# Six-axis jointed robot arm, floor-mounted, 150 kg

## Who needs it
Workshops that drill and move large plates, frames and castings. They run the machines themselves, two shifts a day, and their own mechanics repair them.

## Targets
- Payload 150 kg, centred up to 200 mm ahead of the tool face and 100 mm off its axis.
- Reach 2,640 mm from the turning axis to the wrist centre.
- Works in every direction round its base, with no dead sector.
- At least 90°/s at the three main joints and 150°/s at the wrist's joints.
- Returns to a taught point within 0.2 mm.
- Weighs no more than 1,500 kg and can be lifted whole by a hoist.
- With the arm forward, the rear of the turning body stays within 850 mm of the turning axis.
- With the power off, the full load stays put in any pose.

## Upkeep
- Any motor can be changed without taking an arm or a joint apart.
- After a run into the end of travel at full speed and load, small spare parts put the robot back to work while it stays bolted down.

## What it must fit
- Our tapped steel bedplates: eight M24 in four pairs on the diagonals, each pair 455 mm from the axis and 62 mm apart.
- Tools to ISO 9409-1-125-6-M10. A holder for 32 mm shanks to DIN 1835-B comes with the robot.
- A separate control cabinet on 400 V three-phase, with its cables plugged in at the base.
- Indoor use at 5 to 40 °C, with dust, chips and splashes of cutting fluid.

## Volume and price
- 200 a year.
- A middle-priced machine. Cost matters, but lost production matters more.

## Design

## Reach and load
The shoulder stands 317 mm ahead of the turning axis. The elbow is 1,250 mm further, then the forearm runs 1,070 mm along and 74 mm down: 317 + 1,250 + 1,073 = 2,640 mm. The tool face lies 223 mm beyond the wrist centre.

Stretched level, the payload alone asks 150 × 9.81 × 2.745 m = 4,040 Nm of the shoulder and 150 × 9.81 × 1.495 m = 2,200 Nm of the elbow. With the arm's own weight I estimate 9,500 Nm at the shoulder.

## Three choices that set the layout

| Question | Chosen | Rejected, at the brief's limits |
|---|---|---|
| What carries the shoulder's load? | Nitrogen cylinder | Drive alone: 9,500 Nm is over twice one drive's 4,570 Nm. Counterweight 1.17 m behind the shoulder: 7,800 / (9.81 × 1.17) = 680 kg, which breaks the mass limit |
| Where do the wrist motors sit? | Behind the elbow | At the wrist: 50.5 kg × 9.81 × 1.07 m adds 530 Nm at the elbow and loses 164 Nm of balance, so about 3,900 Nm meets a 3,650 Nm drive |
| How does the base stop? | A stop that slides | Two fixed 50 mm stops at radius 276 mm use up 21° of the turn and leave about ±170° |

## The gas cylinder
It pulls the link arm upright from a lug 181 mm from the shoulder axis. The bore is 195 mm, the rod 40 mm and the stroke about 220 mm. With the link arm level, 16 bar × 28,600 mm² = 45.8 kN, at a lever of 171 mm, gives 7,800 Nm. A fast move heats the gas to 22 bar, or 63 kN, which sizes the pins and the column's bracket. A floor 16 mm thick under the bracket leads that pull into the column.

A pressure switch opens below 4 bar. The shoulder brake holds the arm without any gas.

## Torque and speed, axis by axis

| Axis | Asked | Rated / peak, Nm | Motor speed at °/s |
|---|---|---|---|
| A1 turn | about 2,660 kg m²; full speed takes at least 0.54 s, as peak torque fades before it | 3,450 / 9,500 | 3,740 rpm at 110 |
| A2 shoulder | up to 4,490 Nm after the gas, estimated; 4,790 with the gas 20 K colder | 4,570 / 12,250 | 4,480 at 100 |
| A3 elbow | about 3,200 Nm | 3,650 / 9,200 | 4,020 at 100 |
| A4, A5 | 150 × 9.81 × 0.435 m = 640 Nm, plus the hand | 1,000 / 2,500 | 3,640 at 170 |
| A6 | 150 × 9.81 × 0.1 m = 147 Nm | 500 / 1,250 | 3,210 at 238 |

All motors run to 4,500 rpm. Cycloidal reducers bring their own main bearings, so each joint is two machined seats and two screw rings; A5 adds a ball bearing in its second cheek. The motors carry resolvers and brakes; no encoder sits on the joint side.

## Three shafts through one neck
Concentric shafts of 40, 30 and 20 mm drive A4, A5 and A6. Belts step the outer two motors down 22:28; a spur pair drives the inner shaft. Inside the wrist, mitre gears and belts carry A5 and A6 round to their reducers. A mitre pair's 0.15 mm of backlash at radius 33 mm, divided by A5's 101:1, is 0.0026° at the joint, or 0.02 mm at the load.

The inner shaft would whirl near 2,100 rpm between its end bearings. A bronze bush inside the middle shaft shortens its longest span to 758 mm and lifts that to an estimated 4,500 rpm, above the 3,210 it runs at.

## Stops that are meant to be spent
A2 and A3 squeeze aluminium blocks. A2's peak torque gives 12,250 / 0.216 m = 57 kN, and a block bears 88 kN before it sets, so only a real crash spends one. On A1 the column pushes a slider along a channel until a steel tube on it meets the end, at ±186°. Slider and tubes draw out through a hatch in the base cone.

A5 lands on polyurethane saddles. A4 and A6 have no hard stop: no cable passes the wrist, and the controller limits them.

## Cables
The cores rise loose through an 82 mm liner on the A1 axis, with 950 mm between holds to share the twist. One hose crosses the shoulder and one the elbow; between them the cables run inside the link arm.

## Materials and processes at 200 a year
Sand casting suits the large hollow shapes at this volume. It asks for 1.2° of draft, about 3 mm of stock on machined faces and openings for the cores.

| Pieces | Material | Process |
|---|---|---|
| Foot, column, link arm, swivel | ductile iron | sand cast, machined |
| Forearm, motor plate, wrist body and covers, base cone | aluminium A356 | sand cast, machined |
| Connection box, sheet covers | steel DC01, 2.5 mm | laser-cut; box folded and welded |
| Box lid, hose hexagons, neck rings, cylinder head | 6061-T6 | laser-cut, sawn or turned |
| Pulleys, piston, cartridges | 7075-T6 | turned; grooves milled |
| Gears, pinions | 16MnCr5 | turned, cut, case-hardened |
| Outer and middle shafts, barrel; yoke, rear plate | S355 | sawn tube; cut plate |
| Inner and cross shafts, guide tube, trunnion, spacer, rod, eye, trailing stop, tool holder | C45 | sawn, turned or flame-cut |
| Pins, wear sleeve, tool flange; front plate | 42CrMo4 | turned; laser-cut |
| Gland | phosphor bronze | turned |
| Crush blocks; crush tubes and rail | 1050-H14; S235 | sawn |
| Socket caps, hose inserts | PA12 | powder-printed |
| Tube liner; gasket; filter; buffers | acetal; EPDM; foam; polyurethane | turned; laser-cut; laser-cut; cast |
| Resolver board | FR4 | etched, populated |

Motors, reducers, bearings, belts, seals and gas fittings are bought.

## Building and mending it
The foot stands on an open stand, where the screws beneath it can be reached. Then come the A1 stop, the base cone, the column with the A1 reducer and motor, the link arm with its two reducers and the A2 motor, the cylinder, the forearm, the finished wrist with the inner two shafts, the outer shaft from the rear, the harness, the other four motors and the connection box. The robot is anchored last.

Each motor unscrews from outside with its pinion, gear or pulley; A1's needs the deck cover off first. The plugs of the four forearm motors lie inside the forearm, so reaching them is to be tried on the first robot. The arm must be propped first, because the brake leaves with the motor. For A2 the gas must then be let out through the filling valve, or it lifts a level arm without payload with 7,800 − (9,500 − 4,040) = 2,340 Nm. The A6 motor also closes a grease pocket, which is then resealed and refilled.

## Check against the brief

| Target | Verdict |
|---|---|
| 150 kg at the stated offsets | Missed in the cold: by estimate A2 has less than 2% in hand stretched backward, and the steel dog will take some of that. Gas 20 K colder than at charging gives 0.066 MPa × 28,600 mm² × 0.16 m = 300 Nm less there. A2 needs a stronger motor, within its reducer's 4,900 Nm; then to be tested |
| Reach 2,640 mm | Met, 2,640 |
| No dead sector | Met, ±185° |
| 90 and 150°/s | Met without load, 100 and 170 at the slowest joints. Fully loaded at 90°/s, A2 can ask 4,490 × 1.57 / 0.85 = 8.3 kW of a 5.5 kW motor, and A3 3,200 × 1.57 / 0.85 = 5.9 kW of a 4.5 kW one; their short-time torque curves must allow that at 4,035 and 3,615 rpm |
| 0.2 mm repeatability | Doubtful: at the tool face, play in A1's spur gears gives 0.24 / 112 / 51 × 2,863 = 0.12 mm and in A2's spline 0.24 / 15 / 269 × 2,546 = 0.15 mm, before the reducers' own. The controller must approach each point from one side, or the play be cut; then to be tested |
| 1,500 kg | Met on paper: specified at 1,250, summed pieces about 1,338; to be weighed |
| Hoist | Six M24 lifting threads; lift to be tested |
| Rear within 850 mm | Met, 747 at the bracket's corner |
| Holds with power off | Met by calculation: A2's brake gives 40 × 269 = 10,760 Nm against 9,500, A3's 32 × 241 = 7,710 against 3,200, A4's and A5's 15 × 28/22 × 101 = 1,930 against 640 plus the hand, A6's 15 × 81 = 1,215 against 147 |
| Motor changes | Met for A1 and A2, with the arm propped and, for A2, the gas let out; to be tested for the four forearm motors, whose plugs lie inside |
| Repair after a crash | Missed for A3 and A5, see below. Not yet shown for A1 and A2: their reducers' main bearings must be checked for blows of 140 and 220 kN, and A3's for 140 kN |
| Bedplate, tool flange, shank, 400 V | Met: eight 25 mm holes, in pairs 62 mm apart and 455 mm out; six M10 on 125 mm; 32 mm bore with two screws; 400 V motors, plugged in at the base |
| Two shifts, 5 to 40 °C, dust and splashes | To be tested |
| Price | Not costed |

**Crash repair.** Tubes, blocks and saddles are quick to renew, but the axis must then be mastered again, after a crack check on A1 to A3 or a backlash check on A5. The forearm's aluminium dog may yield at its root; a screwed-on steel dog must replace it. Its seat in the aluminium and its screws still have to be worked out for the crash's 140 kN, as the plinth leaves only a few millimetres round the dog. A3 folds down no further than 151°. A full crash carries it 1° to the block and 8 / 171 rad = 2.7° into it. From 155° the wrist cover, with A4 near 0°, would touch the link arm after about 1.7° of those 3.7°; from 151° some 20 mm stay free. That costs some reach near the base. An unbraked A5 crash can exceed its reducer's shock rating. Its saddles must become deeper and softer, worked out from that rating, and may cost A5 some travel.

**Other weak spots.** The forearm steps out to the neck with a cast fillet of 20 mm, side walls of 15 mm and an end wall of 20 mm. A square step with walls of 10 and 14 mm would have little fatigue margin, an estimated 67 MPa against about 80, and a break would drop the wrist and its load. The side walls alone raise the section from 51.5 to 58.1 million mm⁴, which leaves 67 × 51.5 / 58.1 = 59 MPa before the fillet is counted. All this adds 0.8 kg. The first robots are inspected there, and a forearm must pass a fatigue test; until it has, the neck holds up the robot's release for safety. The first castings are checked for shrinkage at the column's near rib, the A1 seat's rim, the cone's foot and the forearm's step.

I haven't yet put the new dog, the new saddles and A2's stronger motor into the model that follows. They hold up its release too, because crash repair and the full load in the cold fall short without them.

design.py (build123d, millimetres) builds the pieces and their assembly, and ends with product, the parts list, where each made piece names the folder of its shop programs. Its other words: bodies: what moves as one, the first standing still; joins: how the copies of a body hold; joints: a tree, each at 0 in the pose drawn; stops: copies that meet at the end of a range; loops: pins that close a linkage; couples: gears, screws, belts and cables; followers: pushed along until they touch; order: each copy with the way it comes from, and how far; show: about six seconds of the product at work; stands: false if it is held, hung or bolted down; mounted: what a wall, door or bench holds; pushed: stays until it is moved on; yearly: how many are made in a year; spec: the ratings, loads, sizes and flows of such a product; drives: what moves each axis; tools: tool points with their payload; harnesses: wires and cables with their ends, holds and runs, cut to length; tolerances: datums, sizes and fits that matter, by piece. Part 1 of 5:

FILE: design.py
"""Six-axis heavy payload arm: 150 kg, 2,640 mm to the wrist centre.

In each link's frame +x is forward and +y is the side of the shoulder and elbow motors.
A profile lists (radius, height) or (radius, height, chamfer); an outline lists (x, y) or (x, y, corner radius).
"""
from collections import namedtuple
from functools import cache
from math import acos, asin, atan, atan2, cos, degrees, hypot, log, pi, radians, sin, sqrt, tan

from build123d import *


# ---------------------------------------------------------------- places and machined features
UP, DOWN = Location(), Rot(180, 0, 0)
NEAR, FAR = Rot(-90, 0, 0), Rot(90, 0, 0)
FRONT, BACK = Rot(0, 90, 0), Rot(0, -90, 0)

PITCH = {3: 0.5, 4: 0.7, 5: 0.8, 6: 1, 8: 1.25, 10: 1.5, 12: 1.75, 16: 2, 20: 2.5, 24: 3}
TAP_DRILL = {3: 2.5, 4: 3.3, 5: 4.2, 6: 5, 8: 6.8, 10: 8.5, 12: 10.2, 16: 14, 20: 17.5, 24: 21}
FINE_PITCH = {10: 1, 12: 1.5, 16: 1.5}  # of ports: ISO 9974-1, DIN 906 and DIN 908
CLEARANCE = {3: 3.4, 4: 4.5, 5: 5.5, 6: 6.6, 8: 9, 10: 11, 12: 13.5, 16: 17.5, 20: 22}
CAP_HEAD = {3: (5.5, 2.5), 4: (7, 3), 5: (8.5, 4), 6: (10, 5), 8: (13, 6), 10: (16, 8), 12: (18, 10), 16: (24, 14), 20: (30, 17)}

# A cut's place is the middle of its mouth, with z out of the metal; stock stands above the mouth, cored is open already.
Cut = namedtuple("Cut", "kind place d depth cored stock lead length pitch", defaults=(0, 0, 0, 0, 0))
Screws = namedtuple("Screws", "standard size length body places")


def polar(radius, angle, centre=(0, 0)):
    return centre[0] + radius * cos(radians(angle)), centre[1] + radius * sin(radians(angle))


def evenly(count, start=0):
    return [start + 360 * k / count for k in range(count)]


def grouped(centres, count, step):
    return [centre + step * (k - (count - 1) / 2) for centre in centres for k in range(count)]


def ring(radius, angles, z=0, facing=UP):
    return [Pos(*polar(radius, angle), z) * facing for angle in angles]


def corners(x, y, z=0):
    return [Pos(i * x, j * y, z) for i in (-1, 1) for j in (-1, 1)]


def on(frames, places):
    return [frame * place for frame in (frames if isinstance(frames, list) else [frames]) for place in places]


def under(places, depth):
    return [place * Pos(0, 0, -depth) for place in places]


def at(z):
    return Pos(0, 0, z)


def holes(places, d, depth):
    return [Cut("drill", place, d, depth) for place in places]


def clear(places, size, depth):
    return holes(places, CLEARANCE[size], depth)


def taps(places, size, depth):
    return [Cut("tap", place, size, depth, pitch=PITCH[size]) for place in places]


def ports(places, size, depth):
    return [Cut("tap", place, size, depth, pitch=FINE_PITCH[size]) for place in places]


def tap_drill(size, pitch):
    return TAP_DRILL[size] if pitch == PITCH[size] else size - pitch


def reams(places, d, depth):
    return [Cut("ream", place, d, depth) for place in places]


def sinks(places, d, stock):
    return [Cut("seat", place, d, 0, 0, stock) for place in places]


def seat(place, d, depth, cored=0, stock=0, lead=0):
    return [Cut("seat", place, d, depth, cored, stock, lead)]


def faced(place, d, stock, cored=0, length=0):
    return [Cut("face", place, d, 0, cored, stock, 0, length)]


def slot(place, length, width, depth, stock=0):
    return [Cut("slot", place, width, depth, 0, stock, 0, length)]


def dowel_slot(place, centre, d, depth):
    """It points at the spigot or dowel that centres the piece, so its own dowel only clocks it"""
    toward = (place.inverse() * centre).position
    return slot(place * Rot(0, 0, degrees(atan2(toward.Y, toward.X))), d + 2 * DOWEL_FLOAT, d + 2 * FIT, depth)


def clocking_slot(unit, places):
    """Takes the dowel that stands in a reducer's face."""
    return dowel_slot(unit * places[0] * DOWN, unit, 10, 12)


def channel(place, length, width, depth):
    """It is cast with stock on its floor and walls."""
    return [Cut("channel", place, width, depth, length=length)]


def gauge_seats(*places):
    """Each joint has one on either side; the two pins of its mastering gauge enter them with A3 at 90 and the other axes at 0"""
    return reams(places, 6, 6)


def grooves(rim, *rows):
    """The corners of grooves (floor radius, from, to) in a profile."""
    return [corner for floor, start, end in rows for corner in ((rim, start), (floor, start), (floor, end), (rim, end))]


def led_in(radius, span, lead, side=1):
    """The corners of a round, or of a bore (side -1), with a lead-in at each end."""
    (start, end), (across, along) = span, lead
    return [(radius - side * across, start), (radius, start + along), (radius, end - along), (radius - side * across, end)]


def keyways(d, depth, *stations):
    return [cut for z in stations for cut in slot(Pos(d / 2, 0, z) * FRONT, KEY_LENGTH, KEY_WIDTH, depth)]


# ---------------------------------------------------------------- axes and pose
SHOULDER = SHOULDER_X, SHOULDER_Z = 317, 868
LINK_LENGTH = 1250
FOREARM_LENGTH, FOREARM_Y, FOREARM_DROP = 1070, 30, -74
FLANGE_X = 223
BASE_TURN = 177
POSE = {"A1": -27, "A2": 11, "A3": 96, "A4": 0, "A5": 73, "A6": 0}
TRAVEL = {"A1": (-185, 185), "A2": (-56, 90), "A3": (-119, 151), "A4": (-350, 350), "A5": (-125, 125), "A6": (-350, 350)}
OVERRUN = 1  # degrees past these ends, where A1, A2 and A3 meet their stops; A5 meets buffers, and the controller alone limits A4 and A6
RATIO = {"A1": 51, "A2": 269, "A3": 241, "A4": 101, "A5": 101, "A6": 81}  # of the reducers
ANCHOR_TIP = 4  # below the foot; the rest of the anchors' 41 mm in the bedplate is left off

BASE = at(ANCHOR_TIP) * Rot(0, 0, BASE_TURN)
COLUMN = BASE * Rot(0, 0, POSE["A1"])
LINK = COLUMN * Pos(SHOULDER_X, 0, SHOULDER_Z) * Rot(0, POSE["A2"], 0)
FOREARM = LINK * at(LINK_LENGTH) * Rot(0, POSE["A3"] - 90, 0)
WRIST = FOREARM * Pos(FOREARM_LENGTH, FOREARM_Y, FOREARM_DROP)
SWIVEL = WRIST * Rot(0, POSE["A5"], 0)

DRAFT = 1.2  # on walls that a pattern forms
STOCK = 3  # on the machined faces of castings
SHEET = 2.5  # of the box and the covers
FIT, EASY_FIT, WIDE_FIT = 0.02, 0.07, 0.1  # a side, off a ground spigot, a turned one and a large one
PRESS, SNUG = 0.03, 0.006  # a side, on a pressed seat and on a bearing's seat
DOWEL_FLOAT = 1  # each way along a dowel's slot
KEY_WIDTH, KEY_LENGTH = 6, 16  # DIN 6885
CHANNEL_CORNER = 7

# ---------------------------------------------------------------- end stops of A2 and A3
# A cast dog squeezes a block of pure aluminium against a cast lug. The block bears 88 kN before it sets, and peak torque gives 57 kN at most.
# At full speed and load A2 (3,030 J) shortens it by 21 mm and ends on 220 kN, A3 (1,000 J) by 8 mm and ends on 140 kN.
# A3 ends at 151, so that a spent block still leaves some 20 mm between the wrist cover and the link arm.
# A block that has set is renewed, by its one screw; dog and lug are then checked for cracks, and the axis is mastered again.
BLOCK_SIZE = BLOCK_WIDTH, BLOCK_LENGTH, BLOCK_HEIGHT = 50, 55, 20
BLOCK_SCREW = Pos(0, 17, 13.5)  # +y is toward the lug
BLOCK_CUTS = sinks([BLOCK_SCREW], 11, BLOCK_HEIGHT - BLOCK_SCREW.position.Z) + clear([BLOCK_SCREW], 6, BLOCK_SCREW.position.Z)


def block_taps(places):
    return taps(on(places, under([BLOCK_SCREW], BLOCK_SCREW.position.Z)), 6, 15)


def between_blocks(radius, angle, lead):
    """The outline of a dog or lug, whose two faces lie flat on blocks that stand lead degrees to either side of it."""
    return [polar(side * BLOCK_LENGTH / 2, angle + side * lead - 90, polar(radius + edge * BLOCK_WIDTH / 2, angle + side * lead))
            for side, edge in ((-1, -1), (-1, 1), (1, 1), (1, -1))]


# ---------------------------------------------------------------- motors
Motor = namedtuple("Motor", "size length notch screw pitch flange spigot nose cap sockets slide", defaults=(0,))
MAIN_MOTOR = Motor(138, 174, 49, 10, 58.3, 15, 130, 4, 22, [Pos(-79, y, 50) * BACK for y in (-22, 22)])
ELBOW_MOTOR = Motor(192, 100, 71, 10, 82, 15, 110, 4, 24, ring(74, (-30, -60), -4, DOWN))
BELT_MOTOR = Motor(120, 310, 46, 8, 46, 14, 56, 30, 0, [Pos(45, y, -4) * DOWN for y in (-13, 13)], 3)  # slots in its flange set the belt
A6_MOTOR = BELT_MOTOR._replace(nose=4, spigot=60, slide=0, sockets=[Pos(48, y, -4) * DOWN for y in (-13, 13)])
MAIN_SHAFT_D, MAIN_SHAFT_LENGTH, MAIN_KEY = 32, 55, 10


def motor_screws(motor):
    return corners(motor.pitch, motor.pitch, motor.flange)


def motor_taps(place, motor, depth):
    return taps(on(place, corners(motor.pitch, motor.pitch)), motor.screw, depth)


# ---------------------------------------------------------------- base and A1
FOOT_R, FOOT_FLAT, FOOT_RIM, FOOT_TOP = 490, 425, 47, 122
A1_SEAT, A1_LEDGE = 180, 157
FOOT_PROFILE = [(0, -STOCK), (FOOT_R + 1, -STOCK), (FOOT_R, FOOT_RIM), (408, FOOT_TOP), (300, FOOT_TOP), (240, A1_SEAT + STOCK), (0, A1_SEAT + STOCK)]
FOOT_ROOM = [(0, -10), (400, -10), (400, 106, 14), (293, 106), (244, A1_LEDGE - STOCK), (190, A1_LEDGE - STOCK), (190, 200), (0, 200)]
FOOT_RIB = [(405, 25), (405, 112), (295, 112), (250, 158), (250, 110)]
POCKET_R, POCKET_WIDTH, POCKET_EDGE = 414, 165, 6
# The anchors go 41 (1.7 d) into the site's tapped steel bedplate and are tightened to 150 kN each; at A2's peak torque a rear one is pulled with 12 kN.
ANCHOR_SPOT, ANCHOR_WASHER, ANCHOR_LENGTH = 2, 4, 90
ANCHOR_GRIP = FOOT_RIM - ANCHOR_SPOT + ANCHOR_WASHER
ANCHORS = [Rot(0, 0, angle) * Pos(455, y, FOOT_RIM - ANCHOR_SPOT) for angle in evenly(4, 45) for y in (-31, 31)]
FOOT_PIN_HOLES = ring(440, (33, 213), 0, DOWN)  # for the bedplate's two locating pins
WINDOW_Y, WINDOW_SILL = 175, 22  # cable way into the connection box

CONE_TOP, CONE_WALL = 288, 9
CONE_PROFILE = [(0, FOOT_TOP), (384, FOOT_TOP), (338, CONE_TOP), (0, CONE_TOP)]
CONE_BACK = [(-367, FOOT_TOP), (-316, CONE_TOP)]
CONE_SCREWS = ring(318, (30, 90, 140, 220, 270, 330), FOOT_TOP + 10)

A1_UNIT = at(A1_SEAT)
A1_HEIGHT = 117  # hollow reducer
A1_CASE = [(182, -20), (195 - WIDE_FIT, -20, 1), (195 - WIDE_FIT, 0), (235, 0), (235, 35), (205, 35), (205, 85), (182, 85)]
A1_OUTPUT = [(80, -20), (181.9, -20), (181.9, 86), (210 - WIDE_FIT, 86), (210 - WIDE_FIT, A1_HEIGHT, 1), (80, A1_HEIGHT), (80, 100.1), (95.1, 100.1), (95.1, 79.9), (80, 79.9)]
A1_INPUT = [(58, -15), (79.9, -15), (79.9, 80), (95, 80), (95, 100), (79.9, 100), (79.9, 124, 1), (58, 124)]
A1_CASE_RING = ring(215, evenly(16, 11.25), 0, DOWN)
A1_OUTPUT_RING = ring(160, grouped([315], 16, 19), -20, DOWN)
A1_DOWEL = ring(160, [315], A1_HEIGHT)
A1_MODULE, A1_GEAR_TEETH, A1_PINION_TEETH, A1_GEAR_Z, A1_GEAR_WIDTH = 2, 112, 28, 300, 24
A1_GEAR_PROFILE = [(60, 4), (79.9 + FIT, 4), (79.9 + FIT, 0, 0.5), (114, 0, 1), (114, A1_GEAR_WIDTH, 1), (60, A1_GEAR_WIDTH, 1)]
A1_GEAR_RING = ring(70, evenly(6), 15)
A1_GEAR_CUTS = sinks(A1_GEAR_RING, 14, 9) + clear(A1_GEAR_RING, 8, 11)
A1_PINION_PROFILE = [(16, 0, 0.5), (30, 0, 1), (30, 26, 1), (24.5, 26), (24.5, 46, 1), (16, 46, 0.5)]
A1_PINION_LOCK = Pos(-24.5, 0, 37) * BACK
A1_MOTOR_Z = 355
A1_MOTOR_AT = Pos(*polar(A1_MODULE * (A1_GEAR_TEETH + A1_PINION_TEETH) / 2, 135), A1_MOTOR_Z) * Rot(0, 0, 225)
GEAR_ROOF = 330
GUIDE_D, GUIDE_SPAN, TUBE_SEAL_Z, TUBE_SEAL_WIDTH = 100, (-175, -3), A1_GEAR_Z + 4, 12  # the gear's lip seal runs on a hardened and ground land of the tube
GUIDE_TUBE_PROFILE = [(46, GUIDE_SPAN[0], 1.5), (GUIDE_D / 2, GUIDE_SPAN[0], 1), (GUIDE_D / 2, GUIDE_SPAN[1]), (56, GUIDE_SPAN[1]),
                      (56, 0), (52 - WIDE_FIT, 0), (52 - WIDE_FIT, 16, 1), (46, 16, 3)]
LINER_PROFILE = [(41, -180, 3), (46 + PRESS, -180, 1), (46 + PRESS, 16), (51, 16), (51, 24, 3), (41, 24, 4)]  # keeps the cables off the steel

# Trailing stop: the column's dog pushes a slider along a greased channel in the foot, so that A1 ends past half a turn each way
# A tube on the slider then meets the channel's end. It bears 100 kN before it sets, and peak torque gives 35; at full speed and load (4,900 J) it folds by 35 mm at 140 kN.
# The dog's tip holds the slider's tail down in such a blow, before the keeper rail's lip does.
A1_DOG_R, A1_DOG_SIZE, A1_DOG_TIP, A1_DOG_SKEW = 276, (46, 50), 275, TRAVEL["A1"][1] + OVERRUN - 180
A1_DOG_AT = Pos(A1_DOG_R, 0, 0)
A1_DOG = [(i * A1_DOG_SIZE[0] / 2, j * (A1_DOG_SIZE[1] - i * A1_DOG_SIZE[0] * tan(radians(A1_DOG_SKEW))) / 2, 2) for i, j in ((-1, -1), (1, -1), (1, 1), (-1, 1))]
CHANNEL_FLOOR, BED_TOP, TRAILER_PLAY = 228, A1_DOG_TIP - 1, 0.3
TRAILER_WIDTH, TRAILER_HEIGHT, TRAILER_LENGTH, TRAILER_NOSE, TRAILER_BODY = 50, 70, 64, 30, BED_TOP - CHANNEL_FLOOR
TRAILER_AT = Pos(-A1_DOG_R, 0, CHANNEL_FLOOR) * FAR
TRAILER_TRAVEL = round(polar(A1_DOG_SIZE[1] / 2, A1_DOG_SKEW + 90, polar(A1_DOG_R, A1_DOG_SKEW))[1] + TRAILER_NOSE / 2, 1)
CRUSH_TUBE_D, CRUSH_TUBE_WALL, CRUSH_TUBE_LENGTH, CRUSH_TUBE_SUNK = 38, 4, 66, 6
CRUSH_TUBE_SEATS = [Pos(0, TRAILER_BODY / 2, 0) * facing * at(TRAILER_LENGTH / 2) for facing in (UP, DOWN)]
CHANNEL_LENGTH = TRAILER_LENGTH + 2 * (TRAILER_TRAVEL + CRUSH_TUBE_LENGTH - CRUSH_TUBE_SUNK)
RAIL_WIDTH, RAIL_HEIGHT, RAIL_LENGTH, RAIL_LIP = 20, 12, 200, (4, 6)
RAIL_AT = TRAILER_AT * Pos(RAIL_LIP[0] - TRAILER_WIDTH / 2 - TRAILER_PLAY, 0, 0)
RAIL_SCREWS = [Pos(-12, RAIL_HEIGHT, z) * NEAR for z in grouped([0], 3, 80)]
RAIL_CUTS = slot(Pos(5 - RAIL_LIP[0], 0, 0) * FAR * Rot(0, 0, 90), RAIL_LENGTH + 12, 10, RAIL_HEIGHT - RAIL_LIP[1]) + clear(RAIL_SCREWS, 6, RAIL_HEIGHT)
TRAILER_CUTS = ([cut for side in (-1, 1) for cut in slot(Pos(0, TRAILER_HEIGHT, side * (TRAILER_NOSE / 2 + 10)) * NEAR, TRAILER_WIDTH + 22, 20, TRAILER_HEIGHT - TRAILER_BODY)]
                + slot(Pos(-TRAILER_WIDTH / 2, 8.7, 0) * BACK, TRAILER_LENGTH + 10, 8, RAIL_LIP[0])
                + [cut for place in CRUSH_TUBE_SEATS for cut in seat(place, CRUSH_TUBE_D + 2 * WIDE_FIT, CRUSH_TUBE_SUNK, lead=0.5)])
BED = [(-317, -184, 6), (-204, -184, 6), (-240.5, -60, 40), (-240.5, 60, 40), (-204, 184, 6), (-317, 184, 6)]
BED_BEVEL = [(-318, CHANNEL_FLOOR + RAIL_HEIGHT), (-308, BED_TOP), (-330, BED_TOP)]  # clears the cone
BED_POCKETS, BED_POCKET_SIZE = [Pos(-264, side * 70, 166) * BACK for side in (-1, 1)], (78, 120)
BED_CUTS = (channel(Pos(-A1_DOG_R, 0, BED_TOP) * Rot(0, 0, 90), CHANNEL_LENGTH, TRAILER_WIDTH + 2 * TRAILER_PLAY, TRAILER_BODY)
            + channel(Pos(-309, 0, BED_TOP) * Rot(0, 0, 90), RAIL_LENGTH + 8, 40, TRAILER_BODY))
# A hatch in the back of the cone: with its cover and the keeper rail off, the slider and its tubes draw straight out
CONE_LEAN = degrees(atan2(CONE_BACK[1][0] - CONE_BACK[0][0], CONE_TOP - FOOT_TOP))
STOP_HATCH_WIDTH, STOP_HATCH_SILL, STOP_COVER_SIZE = 300, 222, (76, 384)
STOP_COVER_AT = Pos(CONE_BACK[1][0], 0, CONE_TOP) * Rot(0, CONE_LEAN - 90, 0) * Pos(-STOP_COVER_SIZE[0] / 2 - 1, 0, 0)
STOP_COVER_SCREWS = [Pos(x, y, SHEET) for x in (-22, 8) for y in (-172, 172)]

# ---------------------------------------------------------------- connection box
BOX_X, BOX_BOTTOM, BOX_TOP, BOX_Y, BOX_LEAN = -540, 13, 207, 198, 18
BOX_WALL = (BOX_TOP - BOX_BOTTOM) / cos(radians(BOX_LEAN))
BOX_BACK = Pos(BOX_X, 0, BOX_BOTTOM) * Rot(0, BOX_LEAN - 90, 0) * DOWN  # x up the rear wall, z into the box
BOX_FLOOR_END, BOX_ROOF_END = -427, -344
BOX_SIDE = [(-534, BOX_BOTTOM), (BOX_FLOOR_END, BOX_BOTTOM), (BOX_FLOOR_END, 68), (-370, 116), (-369, 124), (BOX_ROOF_END, BOX_TOP), (-471, BOX_TOP)]
BOX_SIDE_SCREWS = [Pos(-440, BOX_Y, 38) * NEAR, Pos(-440, -BOX_Y, 38) * FAR]
BOX_ROOF_SCREWS = [Pos(-354, y, BOX_TOP) for y in (-150, 150)]
LID_AT, LID_SIZE, HATCH = Pos(-410, 0, BOX_TOP), (90, 358, 12), (56, 300)
LID_SCREWS = corners(30, 166, LID_SIZE[2])
GASKET = 1.5  # under the lid
SEAM_GAP = 0.2  # as folded; the four seams and their corners are welded shut, and the beads are left off
SOCKET_AT = [Pos(-460, side * BOX_Y, 108) * Rot(0, BOX_LEAN - 90, 0) * facing for side, facing in ((-1, FAR), (1, NEAR))]
SOCKET_BODY = (84, 34)
SOCKET_SCREWS = [Pos(x, 0, 4) for x in (-49, 49)]
CAP_LENGTH, CAP_WIDTH, CAP_HEIGHT, CAP_SCREW_Z = 155, 60, 48, 40  # the caps come off for the hoods of the cabinet's cables
CAP_SCREWS = [Pos(x, 0, CAP_SCREW_Z) for x in (-65, 65)]
STANDOFF_D, STANDOFF_HEIGHT = 4.2, 10
BOARD_SIZE, BOARD_AT = (90, 200, 1.6), BOX_BACK * Pos(100, 0, STANDOFF_HEIGHT)
BOARD_HOLES = corners(39, 94) + [Pos(x, 0, 0) for x in (-39, 39)]
RESOLVER_PLUGS, DATA_PLUG, SWITCH_PLUG = [(-22, y) for y in grouped([0], 6, 27)], (22, -86), (22, 86)
EARTH_AT, BOX_EARTH_AT = Pos(-408, -90, WINDOW_SILL), Pos(-490, -50, BOX_BOTTOM + SHEET)
HARNESS_CLAMP_AT, HARNESS_CLAMP_SIZE, HARNESS_D = Pos(-312, 0, 106) * DOWN, (30, 71, 58), 30
HARNESS_CLAMP_SCREWS = [Pos(0, y, HARNESS_CLAMP_SIZE[2]) for y in (-26, 26)]
STANDOFFS = on(BOARD_AT, under(BOARD_HOLES, STANDOFF_HEIGHT))
Clinch = namedtuple("Clinch", "hole d height places")  # self-clinching nuts, behind the places where their screws enter the sheet
CLINCH_NUTS = {4: Clinch(5.4, 7.9, 2, on(SOCKET_AT, under(SOCKET_SCREWS, 4) + under(CAP_SCREWS, CAP_SCREW_Z))),
               5: Clinch(6.4, 8.7, 2, on(LID_AT, under(LID_SCREWS, LID_SIZE[2])) + [BOX_EARTH_AT])}
BOX_CUTS = (clear(BOX_SIDE_SCREWS + BOX_ROOF_SCREWS, 6, SHEET) + holes(on(STANDOFFS, [DOWN]), STANDOFF_D, SHEET)
            + [cut for nut in CLINCH_NUTS.values() for cut in holes(nut.places, nut.hole, SHEET)])

FOOT_CUTS = (faced(DOWN, 2 * FOOT_R + 10, STOCK, 790) + seat(at(A1_LEDGE) * DOWN, 464, 0, 380, STOCK)
             + seat(A1_UNIT, 474, 0, 380, STOCK) + seat(A1_UNIT, 390, 24, 380, lead=1) + clear(on(A1_UNIT, on(A1_CASE_RING, [DOWN])), 16, 26)
             + sinks(ANCHORS, 48, ANCHOR_SPOT) + reams(FOOT_PIN_HOLES, 20, 25) + BED_CUTS + taps(on(RAIL_AT, under(RAIL_SCREWS, RAIL_HEIGHT)), 6, 15)
             + gauge_seats(Pos(FOOT_FLAT, 0, 60) * FRONT)
             + holes(ANCHORS, 25, FOOT_RIM + STOCK) + taps(under(CONE_SCREWS, 10), 8, 16) + taps(under(BOX_SIDE_SCREWS, SHEET), 6, 18) + taps([EARTH_AT], 6, 13)
             + taps(on(HARNESS_CLAMP_AT, under(HARNESS_CLAMP_SCREWS, HARNESS_CLAMP_SIZE[2])), 6, 16))
CONE_CUTS = clear(CONE_SCREWS, 8, 10) + taps(under(BOX_ROOF_SCREWS, SHEET), 6, 15) + taps(on(STOP_COVER_AT, under(STOP_COVER_SCREWS, SHEET)), 5, CONE_WALL)

# ---------------------------------------------------------------- column and A2
COLUMN_WALL = 11
DISC_R, DISC_BOTTOM, DISC_TOP, TURRET_R, DECK = 429, 292, 343, 343, 465
NEAR_RIB, FAR_RIB = (235, 293), (-74, -11)
NEAR_EDGE, FAR_EDGE, PAD_EDGE, CHEEK_EDGE, SHELF_EDGE = 18, 8, 7, 6, 20
DRUM_R, RECESS_D, RECESS_FLOOR = 245, 400, -9
FEED_PAD_HALF = 70  # the pad joins the A2 flange to the top of the drum, where its riser stands
DRUM_START, DRUM_END = -33, 143  # where the front wall and the near rib run into the drum
CHIN_X = polar(DRUM_R, DRUM_START, SHOULDER)[0] + (polar(DRUM_R, DRUM_START, SHOULDER)[1] - DECK) * tan(radians(DRUM_START))
RIB_SADDLE = (-348, 704)
RIB_TAIL = [(-458, 660), (-555, 393), (-555, DISC_TOP), (0, DISC_TOP), (0, DECK)]
FAR_RIB_CREST = [(200, 1064), (139, 1104), (-126, 836)]
NEAR_RIB_ROOM = [(100, 968), (-70, 810), (-215, 732), (-350, 688), (-449, 649), (-543, 391), (-543, DISC_TOP), (100, DISC_TOP)]
FAR_RIB_ROOM = [(100, 1035), (0, 930), (-130, 816), (-290, 716), (-449, 649), (-543, 391), (-543, DISC_TOP), (100, DISC_TOP)]
OUTER_PAD = [(-372, DISC_TOP), (-372, 648, 36), (-436, 648, 36), (-524, 396), (-524, DISC_TOP)]
INNER_PAD = [(-345, DISC_TOP), (-345, 684, 16), (-448, 650, 10), (-535, 396), (-535, DISC_TOP)]
REAR_WALL = [(-522, DISC_TOP), (-522, 396), (-440, 629, 18), (-424, 629), (-424, 615), (-432, 615), (-510, 394), (-510, DISC_TOP)]
STRIP_X, STRIP_HOLES, STRIP_HEIGHT = 71, (492, 660), 15
STRIP = [(-33, DECK), (33, DECK), (23, 684, 22), (-23, 684, 22)]
CHEEK_Y, SHELF_BOTTOM = (-430, -342), 393
CHEEK = [(-611, SHELF_BOTTOM), (-611, 512), (-502, 512), (-466, 660), (-342, 660), (0, 338), (0, DISC_BOTTOM), (-197, DISC_BOTTOM), (-197, SHELF_BOTTOM)]
# The counterbalance pulls the cheek up and forward; a floor under cheek and shelf leads that pull into the heel and the turret
SHELF_FLOOR_X, SHELF_FLOOR_TOP, SHELF_FLOOR_ROUND = -345, SHELF_BOTTOM + 16, 30
HEEL_ROOT, SHELF_ROOT = 12, 25  # cast fillets where the shelf meets the cheek's heel and the far rib
BRACKET_ROOM_X, SHELF_ROOM_Y = CHEEK[0][0] + COLUMN_WALL, (-341, -86)
CHEEK_ROOM = [(BRACKET_ROOM_X, SHELF_FLOOR_TOP), (BRACKET_ROOM_X, 501), (-493, 501), (-475, 575), (-268, 575), (-45, 365), (-186, 365), (-186, SHELF_FLOOR_TOP, 10)]
SHELF_ROOM = [(BRACKET_ROOM_X, SHELF_ROOM_Y[0]), (-110, SHELF_ROOM_Y[0]), (-250, -255), (-350, SHELF_ROOM_Y[1]), (BRACKET_ROOM_X, SHELF_ROOM_Y[1])]
PIVOT_X, PIVOT_Z, BALANCER_Y = -404, 616, -210
PIN_D = 25  # of the counterbalance's pins
PIN_R, GROOVE_R, PIVOT_GROOVE, LUG_GROOVE, PIN_LOCK_LENGTH = PIN_D / 2 - FIT, 10.5, 37, 15, 20  # a set screw in a groove keeps each pivot
PIVOT_PINS = [Pos(PIVOT_X, BALANCER_Y + side * 208, PIVOT_Z) * facing for side, facing in ((1, NEAR), (-1, FAR))]
PIVOT_LOCKS = [Pos((place * at(-PIVOT_GROOVE)).position) for place in PIVOT_PINS]
WELL = [(-200, 0), (-50, 0), (-50, 30), (48, 128), (48, 224), (-200, 224)]  # opening in the deck for the A1 motor and its plugs
DECK_COVER_AT, DECK_COVER_SIZE = Pos(-78, 112, DECK), (294, 240)
DECK_SCREWS = [Pos(x, y, SHEET) for x, y in ((-136, -100), (-136, 100), (136, 100), (136, 50))]
# A duct between the ribs lets the cables rise on the A1 axis before they turn down to their tie
DUCT, DUCT_ROOM, DUCT_TOP = [(-50, -20), (-50, 30), (80, 160), (80, -20)], [(-39, -40), (-39, 25), (95, 159), (95, -40)], 765
DUCT_COVER_AT, DUCT_COVER_SIZE, DUCT_HATCH = Pos(11, 91, 670) * Rot(0, 0, 135) * FRONT, (156, 140), (110, 96)
DUCT_SCREWS = corners(67, 59, SHEET)
TURRET_FLOOR = 326
A1_GREASE_PORTS = ring(102, (245, 295), DECK)  # inlet and outlet of the A1 gears' fluid grease
# M24 threads for hoist rings or fork pockets: four in the strips, and two that face up on the far side
LIFTING_THREADS = [Pos(x, NEAR_RIB[1] + STRIP_HEIGHT, z) * NEAR for x in (-STRIP_X, STRIP_X) for z in STRIP_HOLES] + [Pos(215, -215, DECK), Pos(-555, -386, CHEEK[1][1])]
SWITCH_GLAND_AT, SWITCH_CABLE_D = Pos(-300, FAR_RIB[0], 490) * FAR, 4
# Holes that hold the casting on the mill
DISC_TOOLING = ring(386, (-75, -40, 70, 110), DISC_TOP) + [place for radius in (366, 400) for place in ring(radius, grouped([163], 5, 6.5), DISC_TOP)]
BRIDGE_HEIGHT = 14  # cast bridges that the harness is tied to
COLUMN_BRIDGE = DUCT_COVER_AT * Pos(110, -64, -COLUMN_WALL) * DOWN
DUCT_BRIDGE = Rot(0, 0, 52) * Pos(68, 0, DUCT_TOP - COLUMN_WALL) * DOWN
HOSE_PLATE_AT = Pos(257, FAR_RIB[0], 610) * FAR * Rot(0, 0, -8)
HEXAGON_FLATS, HOSE_PLATE_HEIGHT, HOSE_BORE = 120, 15, 56
HOSE_PLATE_SCREWS = ring(54, evenly(3), 6)
FITTING_D, FITTING_HEIGHT, HOSE_D = 84, 20, 56
ELBOW_HOSE_D = 43  # thinner, so that it folds over the whole range of A3
FITTING_SCREWS = ring(35.5, evenly(4, 45), 10)
HOSE_PLATE_CUTS = (seat(at(HOSE_PLATE_HEIGHT), HOSE_BORE, HOSE_PLATE_HEIGHT + 0.5) + sinks(HOSE_PLATE_SCREWS, 14, 9) + clear(HOSE_PLATE_SCREWS, 8, 6)
                   + taps(on(at(HOSE_PLATE_HEIGHT), under(FITTING_SCREWS, 10)), 5, HOSE_PLATE_HEIGHT))

A2_UNIT = Pos(0, -50, 0) * FAR  # the carrier's face, from the shoulder
A2_AT, A2_GAUGE = Pos(SHOULDER_X, 0, SHOULDER_Z), Rot(0, 105, 0)
A2_CASE = [(135, 30), (185, 30, 1), (185, 56), (155 - WIDE_FIT, 56), (155 - WIDE_FIT, 115, 1), (0, 115), (0, 110.3), (135, 110.3)]
A2_CARRIER = [(28, 0), (155 - EASY_FIT, 0, 1), (155 - EASY_FIT, 29), (134.9, 29), (134.9, 110.1), (32, 110.1), (32, 69.9), (28, 69.9)]
A2_CARRIER_RING = ring(142, evenly(15, 12), 0, DOWN)
A2_CASE_RING = ring(170, evenly(18), 43, DOWN)
A2_DOWEL = ring(170, [90], 56)
A2_MOTOR_AT = A2_AT * Pos(0, -28, 0) * NEAR
COLUMN_TOOLING = on(A2_MOTOR_AT, ring(84, grouped(evenly(4), 2, 30)))  # holes that hold the casting on the mill
A2_DOG_R, A2_DOG_ANGLE, A2_DOG_LEAD, A2_PAD = 216, 132, 15, 3
A2_STOPS = [(A2_DOG_ANGLE - end + side * (OVERRUN + A2_DOG_LEAD), side) for end, side in zip(TRAVEL["A2"], (1, -1))]  # each block's angle, and the side of its lug
A2_BLOCKS = [A2_AT * FAR * Rot(0, 0, angle) * Pos(A2_DOG_R, 0, A2_PAD - FAR_RIB[0]) * Rot(0, 0, 90 - 90 * side) for angle, side in A2_STOPS]
SPLINE_MODULE, SPLINE_TEETH, SPLINE_LENGTH = 1.5, 20, 28  # of the input pinions
A2_PINION_LENGTH, A3_PINION_LENGTH, PINION_BORE_DEPTH = 112, 180, 52
INPUT_PINION_LOCK = Pos(-26, 0, 25) * BACK
INPUT_PINION_CUTS = slot(Pos(26, 0, 19) * FRONT, 56, MAIN_KEY, 12) + taps([INPUT_PINION_LOCK], 8, 11)


def input_pinion_profile(length):
    tip = SPLINE_MODULE * (SPLINE_TEETH + 2) / 2
    return [(0, PINION_BORE_DEPTH), (16, PINION_BORE_DEPTH), (16, 0, 0.5), (26, 0, 1), (26, 58), (tip, 63), (13, 63),
            (13, length - SPLINE_LENGTH), (tip, length - SPLINE_LENGTH), (tip, length, 1), (0, length)]


def pin_lock_cuts(place, reach):
    """The hole of a pin's set screw, from the surface at this reach from the pin's axis."""
    start = GROOVE_R + PIN_LOCK_LENGTH + 0.5
    return clear([place * at(reach)], 8, reach - start) + taps([place * at(start)], 8, PIN_LOCK_LENGTH)


def pin_profile(length, groove, head_d, head):
    return [(0, -length), (PIN_R, -length, 1), (PIN_R, -groove - 4.5), (GROOVE_R, -groove - 4.5), (GROOVE_R, 4.5 - groove), (PIN_R, 4.5 - groove),
            (PIN_R, 0), (head_d / 2, 0), (head_d / 2, head, 1), (0, head)]


COLUMN_CUTS = (
    seat(A1_UNIT * at(A1_HEIGHT) * DOWN, 408, 0, 236, STOCK) + seat(at(DISC_BOTTOM) * DOWN, 420, 5, 408, STOCK, lead=1) + seat(at(DISC_BOTTOM) * DOWN, 460, 0, 420, STOCK)
    + seat(A1_MOTOR_AT * at(-58) * DOWN, MAIN_MOTOR.spigot, 62, 120) + [Cut("back", A1_MOTOR_AT, 206, 0, MAIN_MOTOR.spigot, STOCK)]
    + seat(at(GEAR_ROOF) * DOWN, 120, 0, 94, STOCK) + seat(at(GEAR_ROOF) * DOWN, 104, 30, 94, lead=1)
    + taps(on(A1_UNIT, under(A1_OUTPUT_RING, 137)), 12, 33) + clocking_slot(A1_UNIT, A1_DOWEL) + motor_taps(A1_MOTOR_AT, MAIN_MOTOR, 18)
    + seat(A2_AT * A2_UNIT, 296, 0, 210, STOCK) + seat(A2_AT * A2_UNIT, 214, 0, 120, STOCK) + seat(A2_AT * A2_UNIT * at(24), 310, 24, 298, lead=1)
    + seat(A2_AT * A2_UNIT, MAIN_MOTOR.spigot, 26, 120) + seat(A2_MOTOR_AT * at(16), 350, 0, 216, STOCK)
    + seat(A2_MOTOR_AT, 218, 0, 120, STOCK) + seat(A2_MOTOR_AT * at(16), 226, 16, 216)
    + clear(on(A2_AT * A2_UNIT, under(A2_CARRIER_RING, -38)), 16, 42) + motor_taps(A2_MOTOR_AT, MAIN_MOTOR, 22)
    + reams(PIVOT_PINS, PIN_D, 77) + pin_lock_cuts(PIVOT_LOCKS[0], 68) + pin_lock_cuts(PIVOT_LOCKS[1], 44) + block_taps(A2_BLOCKS)
    + taps(LIFTING_THREADS, 24, 38) + holes(A1_GREASE_PORTS, tap_drill(16, FINE_PITCH[16]), DECK - GEAR_ROOF + STOCK) + ports(A1_GREASE_PORTS, 16, 16)
    + taps(on(DUCT_COVER_AT, under(DUCT_SCREWS, SHEET)), 6, COLUMN_WALL + 1) + ports([SWITCH_GLAND_AT], 10, COLUMN_WALL)
    + gauge_seats(Pos(DISC_R, 0, 315) * FRONT, A2_AT * A2_GAUGE * Pos(0, -45, DRUM_R + 0.5))
    + faced(A1_DOG_AT * at(A1_DOG_TIP) * DOWN, 60, STOCK, length=50) + holes(COLUMN_TOOLING, 6.8, 22) + holes(DISC_TOOLING, 6.8, COLUMN_WALL)
    + taps(on(HOSE_PLATE_AT, under(HOSE_PLATE_SCREWS, 6)), 8, 14) + taps(on(DECK_COVER_AT, under(DECK_SCREWS, SHEET)), 6, COLUMN_WALL))

# ---------------------------------------------------------------- link arm and A3
LINK_R, LINK_WAIST, LINK_WALL = 202, 156, 10
LINK_INNER, LINK_PARTING, LINK_OUTER = -100, -215, -398
LINK_EDGES = 30, 90
LINK_HEEL, LINK_FOOT_Y = 72, -241  # where the thick arm ends, and the face of its thinner foot
LUG, LUG_R, LUG_Y, FORK_Y = (-176, -42), 66, (-283, -137), (-243, -177)
LUG_SCOOP = [(32, 163), (-88, 119), (-215, 2)]
LUG_WEB = [(-118, -30), (-64, 29), (10, LINK_HEEL)]
LUG_BLEND = [(-224, 2), (-205, 26), (-194, 54)]
LUG_RELIEF, LUG_RELIEF_DEPTH = [(-105, -22), (-62, -98), (-82, -175)], 4  # shallow, as the wall under it carries the lug
ROD_WAY = [(-300, 142), (-125, -5, 40), (-118, -78, 30), (19, -250), (-300, -250)]  # the rod stays clear of its floor with A2's block fully crushed
HEAD_POCKET_R, HEAD_POCKET_FLOOR, HEAD_POCKET_END = 168, -250, (118, 1042)
LINK_FITTINGS = [Pos(92, -329, LINK_HEEL) * DOWN, Pos(0, -330, HEAD_POCKET_END[1])]
LUG_PIN_AT = Pos(LUG[0], LUG_Y[0] + 5, LUG[1]) * FAR
LUG_LOCK = Pos((LUG_PIN_AT * at(-LUG_GROOVE)).position) * DOWN
LINK_EARTH_AT = Pos(-122, HEAD_POCKET_FLOOR, 1112) * FAR
A3_AT, A3_GAUGE = at(LINK_LENGTH), Rot(0, 20, 0)
A3_UNIT = Pos(0, -56, 0) * FAR  # the carrier's face, from the elbow
A3_MOTOR_XZ = (-6, 19)
A3_CASE = [(131, 7), (140 - WIDE_FIT, 7, 1), (140 - WIDE_FIT, 172), (163, 172), (163, 194), (131, 194)]
A3_CARRIER = [(0, 0), (130 - EASY_FIT, 0, 1), (130 - EASY_FIT, 6), (130.9, 6), (130.9, 194.5), (138, 194.5), (138, 198), (100, 198), (94, 192), (0, 192)]
A3_CASE_RING = ring(151, grouped(evenly(3, 58), 5, 12), 194)
A3_CARRIER_RING = ring(116, grouped(evenly(2, 89), 8, 15), 198)
A3_DOWEL = ring(116, [0], 0, DOWN)
A3_DOG_R, A3_DOG_ANGLE, A3_DOG_LEAD, A3_PAD = 171, 8, 23.5, 12
A3_LUG_ANGLE = A3_DOG_ANGLE + 270 - sum(TRAVEL["A3"]) / 2
A3_LUG_LEAD = 180 - (TRAVEL["A3"][1] - TRAVEL["A3"][0]) / 2 - OVERRUN - A3_DOG_LEAD
A3_LUG_BACKING = [((A3_DOG_R, 66), -122), ((154, 16), -200)]  # radius, width and depth of a pad and a rib inside the wall

A3_BLOCKS = [A3_AT * FAR * Rot(0, 0, A3_LUG_ANGLE + side * A3_LUG_LEAD) * Pos(A3_DOG_R, 0, -LINK_INNER - A3_PAD) * DOWN * Rot(0, 0, 90 - 90 * side) for side in (1, -1)]
# Holes that hold the casting on the mill
LINK_TOOLING = [Pos(x, LINK_FOOT_Y, -125) * FAR for x in (-20, 60)] + [Pos(x, HEAD_POCKET_FLOOR, 1062) * FAR for x in (-105, 105)]
LINK_CUTS = (
    seat(A2_UNIT * at(56) * DOWN, 376, 0, 300, 6) + seat(A2_UNIT * at(56) * DOWN, 310, 62, 300, lead=1)
    + taps(on(A2_UNIT, under(A2_CASE_RING, 13)), 12, 20) + clocking_slot(A2_UNIT, A2_DOWEL)
    + [Cut("recess", A3_AT * A3_UNIT * at(194), 328, 22, 270)] + seat(A3_AT * A3_UNIT * at(172), 280, 31, 270, lead=1)
    + taps(on(A3_AT * A3_UNIT, under(A3_CASE_RING, 22)), 10, 21)
    + holes(LINK_TOOLING[:2], 6.6, 12) + holes(LINK_TOOLING[2:], 6.6, 52) + holes(on(under(LINK_TOOLING[2:], 150), [DOWN]), 6.6, LINK_WALL)
    + reams([LUG_PIN_AT], PIN_D, 130) + pin_lock_cuts(LUG_LOCK, LUG_R) + block_taps(A3_BLOCKS) + taps([LINK_EARTH_AT], 6, 13)
    + taps(on(LINK_FITTINGS, under(FITTING_SCREWS, 10)), 5, 14) + gauge_seats(*on([A2_GAUGE, A3_AT * A3_GAUGE], [Pos(0, -150, LINK_R - 1)])))

# ---------------------------------------------------------------- counterbalance: nitrogen on the rod side pulls the link arm upright
# Charged to 7 bar (11.8 litres) with the link arm upright, the gas reaches 16 bar with it level (22 bar, 63 kN, after a fast move) and gives 7,800 Nm there.
# Of the 9,500 Nm that arm and payload ask of A2, the drive keeps 3,560 Nm at most ahead of the robot and 4,490 Nm stretched out backward.
# The brake holds 10,700 Nm, which is all of it without gas. A fast return from level cools a sound charge to 4.9 bar, or 4.5 in a hall 20 K colder.
# The pressure switch opens below that, and the controller stops once it has stayed open for 2 s; the gauge shows a smaller loss at the service.
# Piston and rod each run on two lip seals with oil shut in between them, and 0.1 litre of oil in the gas keeps the bore wet.
PEAK_BAR, TRIP_BAR = 22, 4
LUG_PIN = (COLUMN.inverse() * LINK * Pos(LUG[0], BALANCER_Y, LUG[1])).position
BALANCER_LENGTH = hypot(LUG_PIN.X - PIVOT_X, LUG_PIN.Z - PIVOT_Z)
BALANCER = COLUMN * Pos(PIVOT_X, BALANCER_Y, PIVOT_Z) * Rot(0, degrees(atan2(LUG_PIN.X - PIVOT_X, LUG_PIN.Z - PIVOT_Z)), 0)
BARREL_D, BARREL_BORE, BARREL_START, BARREL_LENGTH, HEAD_LENGTH = 210, 195, -135.5, 445, 46
SEAL_LEAD = (1.5, 4)  # across and along, on the ends of barrel and rod
BARREL_SEAM = (BARREL_D / 2 - 0.6, HEAD_LENGTH - 1.6, HEAD_LENGTH)
HONED_BORE = BARREL_BORE + 0.08  # H9
BARREL_PROFILE = [(BARREL_D / 2, 0, 0.5), *grooves(BARREL_D / 2, BARREL_SEAM), (BARREL_D / 2, BARREL_LENGTH, 0.5), *reversed(led_in(HONED_BORE / 2, (0, BARREL_LENGTH), SEAL_LEAD, -1))]
BARREL_END, HEAD_TURN = BARREL_START + BARREL_LENGTH, 15
HEAD_AT, HEAD_FLOOR, HEAD_SPIGOT_R = at(BARREL_END) * Rot(0, 0, HEAD_TURN), 22, BARREL_BORE / 2 - FIT  # it centres and seals in the honed bore
HEAD_PROFILE = [(42, HEAD_FLOOR, 1.5), (88, HEAD_FLOOR, 4), (88, -18), (HEAD_SPIGOT_R, -18, 1), *grooves(HEAD_SPIGOT_R, (BARREL_BORE / 2 - 2.3, -12, -8)), (HEAD_SPIGOT_R, 0),
                (BARREL_D / 2, 0, 0.5), (BARREL_D / 2, HEAD_LENGTH, 0.5), (42, HEAD_LENGTH, 0.5)]
SWITCH_AT, SWITCH_SIZE = Pos(BARREL_D / 2 - 1, 0, 12) * FRONT, (20, 28)  # under the head
HEAD_CUTS = sinks([SWITCH_AT], 22, 1) + ports([SWITCH_AT], 10, 18)
PLATE_HEIGHT, PLATE_RECESS, PLATE_CORNER, PLATE_CROWN = 15, 1.5, (104, 110), 139
REAR_PLATE_AT = at(BARREL_START + PLATE_RECESS - PLATE_HEIGHT)
FRONT_PLATE_AT = at(BARREL_END + HEAD_LENGTH - PLATE_RECESS + PLATE_HEIGHT) * DOWN
TIE_PITCH, TIE_LENGTH = 92, 545
YOKE_SIZE, YOKE_CHAMFER, PLATE_CHAMFER = (272, 258, 60), 6, 2
TIE_NUTS = on([REAR_PLATE_AT * DOWN, at(-YOKE_SIZE[2] / 2) * DOWN, at(YOKE_SIZE[2] / 2), FRONT_PLATE_AT * DOWN], corners(TIE_PITCH, TIE_PITCH))
PLATE_CUTS = seat(at(PLATE_HEIGHT), BARREL_D + 0.4, PLATE_RECESS) + clear(corners(TIE_PITCH, TIE_PITCH, PLATE_HEIGHT), 12, PLATE_HEIGHT)
BREATHER_AT, BREATHER = Pos(101, 0, PLATE_HEIGHT - PLATE_RECESS) * Rot(0, 0, 90), (100, 40, 6)  # a filter pad in a 500 mm2 way under the barrel's end
REAR_PLATE_CUTS = PLATE_CUTS + slot(BREATHER_AT, *BREATHER, PLATE_RECESS)
GAS_PORTS = ring(74, grouped([90 - HEAD_TURN], 2, 40), HEAD_LENGTH)  # filling valve and gauge, in the head
HEAD_CUTS += ports(GAS_PORTS, 10, HEAD_LENGTH - HEAD_FLOOR)
FRONT_PLATE_HOLES = [(UP, 86), *[(DOWN * Rot(0, 0, HEAD_TURN) * place * DOWN, 30) for place in under(GAS_PORTS, HEAD_LENGTH)]]
YOKE_BUSHES = [Pos(0, side * YOKE_SIZE[1] / 2, 0) * facing for side, facing in ((1, NEAR), (-1, FAR))]
YOKE_CUTS = (seat(at(YOKE_SIZE[2] / 2), BARREL_D + 0.6, YOKE_SIZE[2] + 0.5, 200) + clear(corners(TIE_PITCH, TIE_PITCH, YOKE_SIZE[2] / 2), 12, YOKE_SIZE[2])
             + [cut for place in YOKE_BUSHES for cut in seat(place, 32, 21, lead=0.5)])
ROD_D, ROD_LENGTH, EYE_REACH, EYE_R, EYE_WIDTH = 40, 614, 64, 40, 60
ROD_AT = at(BALANCER_LENGTH - EYE_REACH - ROD_LENGTH)
# The rod is ground under size, hard chromed and polished to 40 f7 and Ra 0.1 to 0.2 for its seals
ROD_CHROME = 0.03
ROD_GROUND_D = ROD_D - 2 * (FIT + ROD_CHROME)
ROD_PROFILE = [(0, 0), *led_in(ROD_GROUND_D / 2, (0, ROD_LENGTH), SEAL_LEAD), (0, ROD_LENGTH)]
# Flats for a 36 mm spanner hold the rod while the eye is tightened to 130 kN on its class 10.9 stud
ROD_CUTS = taps([DOWN, at(ROD_LENGTH)], 20, 42) + [cut for angle in (0, 180) for cut in slot(Rot(0, 0, angle) * Pos(ROD_D / 2, 0, ROD_LENGTH - 20) * FRONT * Rot(0, 0, 90), 50, 20, 2)]
EYE_END = Pos(-EYE_REACH, 0, 0) * BACK
EYE_CUTS = faced(EYE_END, 44, STOCK, length=64) + seat(at(EYE_WIDTH / 2), 32, EYE_WIDTH + 0.5, lead=0.5) + taps([EYE_END], 20, 25)
# Grooves: floor radius, from, to
ROD_SEALS, ROD_OIL, WIPER = [(24, 10, 4), (24, 54, 48)], (23, 35, 23), (24, 66, 62)
PISTON_SEALS, PISTON_OIL, GUIDE_RINGS = [(92.5, -18, -10), (92.5, 6, 14)], (93, -6, 2), [(96, -31, -21), (96, 17, 27)]
GLAND_PROFILE = [(20.04, -6, 1), (48, -6), (48, 0), (42 + PRESS, 0), *grooves(42 + PRESS, (39.7, 4, 8)), (42 + PRESS, 47, 1.5),
                 (31, 47), (31, 70, 2), (20.04, 70, 1), *grooves(20.04, WIPER, ROD_SEALS[1], ROD_OIL, ROD_SEALS[0])]
PISTON_PROFILE = [(11, -14), (17, -14), (17, -34, 1), (97, -34, 1), *grooves(97, GUIDE_RINGS[0], PISTON_SEALS[0], PISTON_OIL, PISTON_SEALS[1], GUIDE_RINGS[1]),
                  (97, 30, 1), (85, 30), (85, 10), (20 + FIT, 10, 1), *grooves(20 + FIT, (22.4, 8, 4)), (20 + FIT, 0), (11, 0)]
PISTON_HOLLOW = Cut("groove", at(10), 168, 24, 64)  # more room for the gas
PISTON_ROOT = 8  # fillet round the hub, where the gas bends the piston most; its screw is tightened to 100 kN
PIVOT_PIN_PROFILE, LUG_PIN_PROFILE = pin_profile(98, PIVOT_GROOVE, 35, 8), pin_profile(128, LUG_GROOVE, 56, 6)
PIVOT_PIN_CUTS, LUG_PIN_CUTS = (taps([at(profile[-1][1])], 8, 12) for profile in (PIVOT_PIN_PROFILE, LUG_PIN_PROFILE))  # for a puller

# ---------------------------------------------------------------- forearm
SLAB_HALF, FOREARM_WALL, FOREARM_REAR = 55, 10, -146
SLAB_TOP, SLAB_BOTTOM = 212, -300
SLAB = [(-220, SLAB_TOP), (-30, SLAB_TOP, 450), (355, 34, 40), (520, 34), (520, -182), (326, -182, 40), (110, -235, 400), (-55, SLAB_BOTTOM, 400), (-220, SLAB_BOTTOM)]
NECK_D, NECK_BLEND, NECK_START, NECK_END, SPACER_LENGTH, NECK_SPIGOT = 245, 250, 461, 560, 53, 206
NECK_EDGE_WALL = 14
# A cast fillet and thicker walls carry the slab's sides into the neck, where a break would drop the wrist
NECK_ROOT, NECK_END_WALL, NECK_SIDE_WALL, NECK_SIDE_RAMP = 20, 20, 15, (380, 420)
ELBOW_BOSS_D, ELBOW_BOSS_Y, ELBOW_BORE = 310, -61, 204
ELBOW_FACE_D, A3_DOG_PLINTH = 280, [(100, -114), (199, -32, 20), (186, 84, 6), (110, 84)]
LINE = Pos(0, FOREARM_Y, FOREARM_DROP) * FRONT  # the A4 axis
BULKHEAD, BULKHEAD_Z, BULKHEAD_FOOT = (-74, -52), (FOREARM_DROP - 46, FOREARM_DROP + 46), 15  # carries the outer shaft's bearing, on a foot in the elbow's bore
SHAFT_FLOAT = 1  # ahead of that bearing: the wrist locates the steel shafts, and the warm forearm grows more than they do
# A web under the front of the dog's plinth ties the four walls together against the side load of A1; the shafts and the core pass its window
WEB_X, WEB_ROOT, WEB_WINDOW = 192, 8, (90, 56)
FOREARM_BRIDGES = {name: Pos(x, FOREARM_Y + side * (SLAB_HALF - FOREARM_WALL), z) * Rot(side * 90, 0, side * angle) for name, side, x, z, angle in (
    ("forearm", 1, 138, 54, 245), ("high", -1, 15, 150, 180), ("middle", -1, 125, -135, 240), ("low", -1, 10, -215, 200))}
A3_MOTOR_AT = Pos(A3_MOTOR_XZ[0], FOREARM_Y + SLAB_HALF + 1, A3_MOTOR_XZ[1]) * NEAR
HOSE_CLAMP_AT = Pos(184, FOREARM_Y - SLAB_HALF, 153) * FAR * Rot(0, 0, 5)
# The hose leaves its clamp aslant, so that it folds between the arms when A3 is far back, and a hood behind leads into the forearm
HOSE_CLAMP_HEIGHT, HOSE_CLAMP_BORE, HOSE_CLAMP_FLOOR, HOSE_TURN, HOSE_TILT, HOSE_WAY_D = 36, 82, 3, 27, 75, 32
HOSE_GRIP = Rot(0, 0, HOSE_TURN) * Pos(24, 0, 30.5) * Rot(0, HOSE_TILT, 0)  # the shoulder that the hose's square end stands on
HOSE_KNEE = HOSE_GRIP * Rot(0, -25, 0)
# The two halves of the insert close all round the hose, and their ribs lie in its corrugations
GRIP_D, GRIP_LENGTH, GRIP_BORE, GRIP_RIB_BORE, GRIP_RIBS, GRIP_SILL, INSERT_PLAY = 54, 40, ELBOW_HOSE_D - 0.4, 39.6, grouped([20], 5, 6), 6, 0.2
HOSE_WAY = HOSE_CLAMP_AT * HOSE_KNEE * at(-31)
# Plugged hand holes over and under the belts: to lead them on, measure their tension and reach the pulleys' set screws
BELT_WINDOWS, BELT_WINDOW_D = [Pos(-102, FOREARM_Y, z) * Rot(0, angle, 0) for z, angle in ((SLAB_TOP - 4, 4), (SLAB_BOTTOM + 4, 176))], 64
HOSE_CLAMP_GRIP = 26
HOSE_CLAMP_SCREWS = ring(52, (180, 300), HOSE_CLAMP_GRIP)
NECK_RING, SPACER_RING = ring(112.5, evenly(12, 15)), ring(112.5, evenly(12), SPACER_LENGTH - 10)
NECK_SCREW_X = 675
MOTOR_PLATE_HEIGHT, MOTOR_PITCH, MOTOR_RISE = 30, 172, 32
MOTOR_PLATE_AT = Pos(FOREARM_REAR, FOREARM_Y, FOREARM_DROP + MOTOR_RISE) * BACK
WRIST_MOTORS = {"A4": Pos(-MOTOR_PITCH, 0, MOTOR_PLATE_HEIGHT) * Rot(0, 0, 180), "A5": Pos(MOTOR_PITCH, 0, MOTOR_PLATE_HEIGHT), "A6": at(MOTOR_PLATE_HEIGHT)}
MOTOR_PLATE_SCREWS = on(list(WRIST_MOTORS.values()), corners(20, 47.5, -12))
PLATE_DOWELS = [Pos(side * MOTOR_PITCH / 2, side * 47.5, 0) for side in (-1, 1)]  # keep the spur gears at their centres
# The spur gears run in fluid grease in a pocket of the plate, shut by a lip seal on the inner shaft and by the A6 motor on flange sealant
GEAR_CASE_FLOOR, GEAR_CASE_WIDTH, GEAR_SEAL_D = 5, 42, 30
GEAR_CASE_PORT = Pos(-MOTOR_RISE, -SLAB_HALF, 9) * FAR
MOTOR_PLATE_CUTS = (
    faced(DOWN, 120, STOCK, length=530) + faced(at(MOTOR_PLATE_HEIGHT), 120, STOCK, length=530)
    + [cut for place in WRIST_MOTORS.values() for cut in motor_taps(place, BELT_MOTOR, 18)]
    + [cut for axis in ("A4", "A5") for cut in slot(WRIST_MOTORS[axis], 64 + 2 * BELT_MOTOR.slide, 64, MOTOR_PLATE_HEIGHT + 0.5)
       + slot(WRIST_MOTORS[axis] * Pos(45, 0, 0) * Rot(0, 0, 90), 54, 28, MOTOR_PLATE_HEIGHT + 0.5)]
    + slot(WRIST_MOTORS["A6"] * Pos(48, 0, 0) * Rot(0, 0, 90), 49, 23, MOTOR_PLATE_HEIGHT + 0.5) + seat(WRIST_MOTORS["A6"], A6_MOTOR.spigot, A6_MOTOR.nose + 0.5, lead=0.5)
    + slot(Pos(-MOTOR_RISE / 2, 0, MOTOR_PLATE_HEIGHT), GEAR_CASE_WIDTH + MOTOR_RISE, GEAR_CASE_WIDTH, MOTOR_PLATE_HEIGHT - GEAR_CASE_FLOOR)
    + seat(Pos(-MOTOR_RISE, 0, 0) * DOWN, GEAR_SEAL_D, GEAR_CASE_FLOOR + 1, lead=0.5) + holes([GEAR_CASE_PORT], TAP_DRILL[8], 36) + taps([GEAR_CASE_PORT], 8, 12)
    + sinks(MOTOR_PLATE_SCREWS, 11, 12) + clear(MOTOR_PLATE_SCREWS, 6, 18)
    + reams([PLATE_DOWELS[0] * DOWN], 6, 9) + dowel_slot(PLATE_DOWELS[1] * DOWN, PLATE_DOWELS[0], 6, 9))
FOREARM_TOOLING = on(A3_MOTOR_AT, ring(72, (10, 50, 90, 175, 215, 255), -6))  # holes that hold the casting on the mill
FOREARM_TOOLING_CUTS = holes(FOREARM_TOOLING, 6.6, 10)
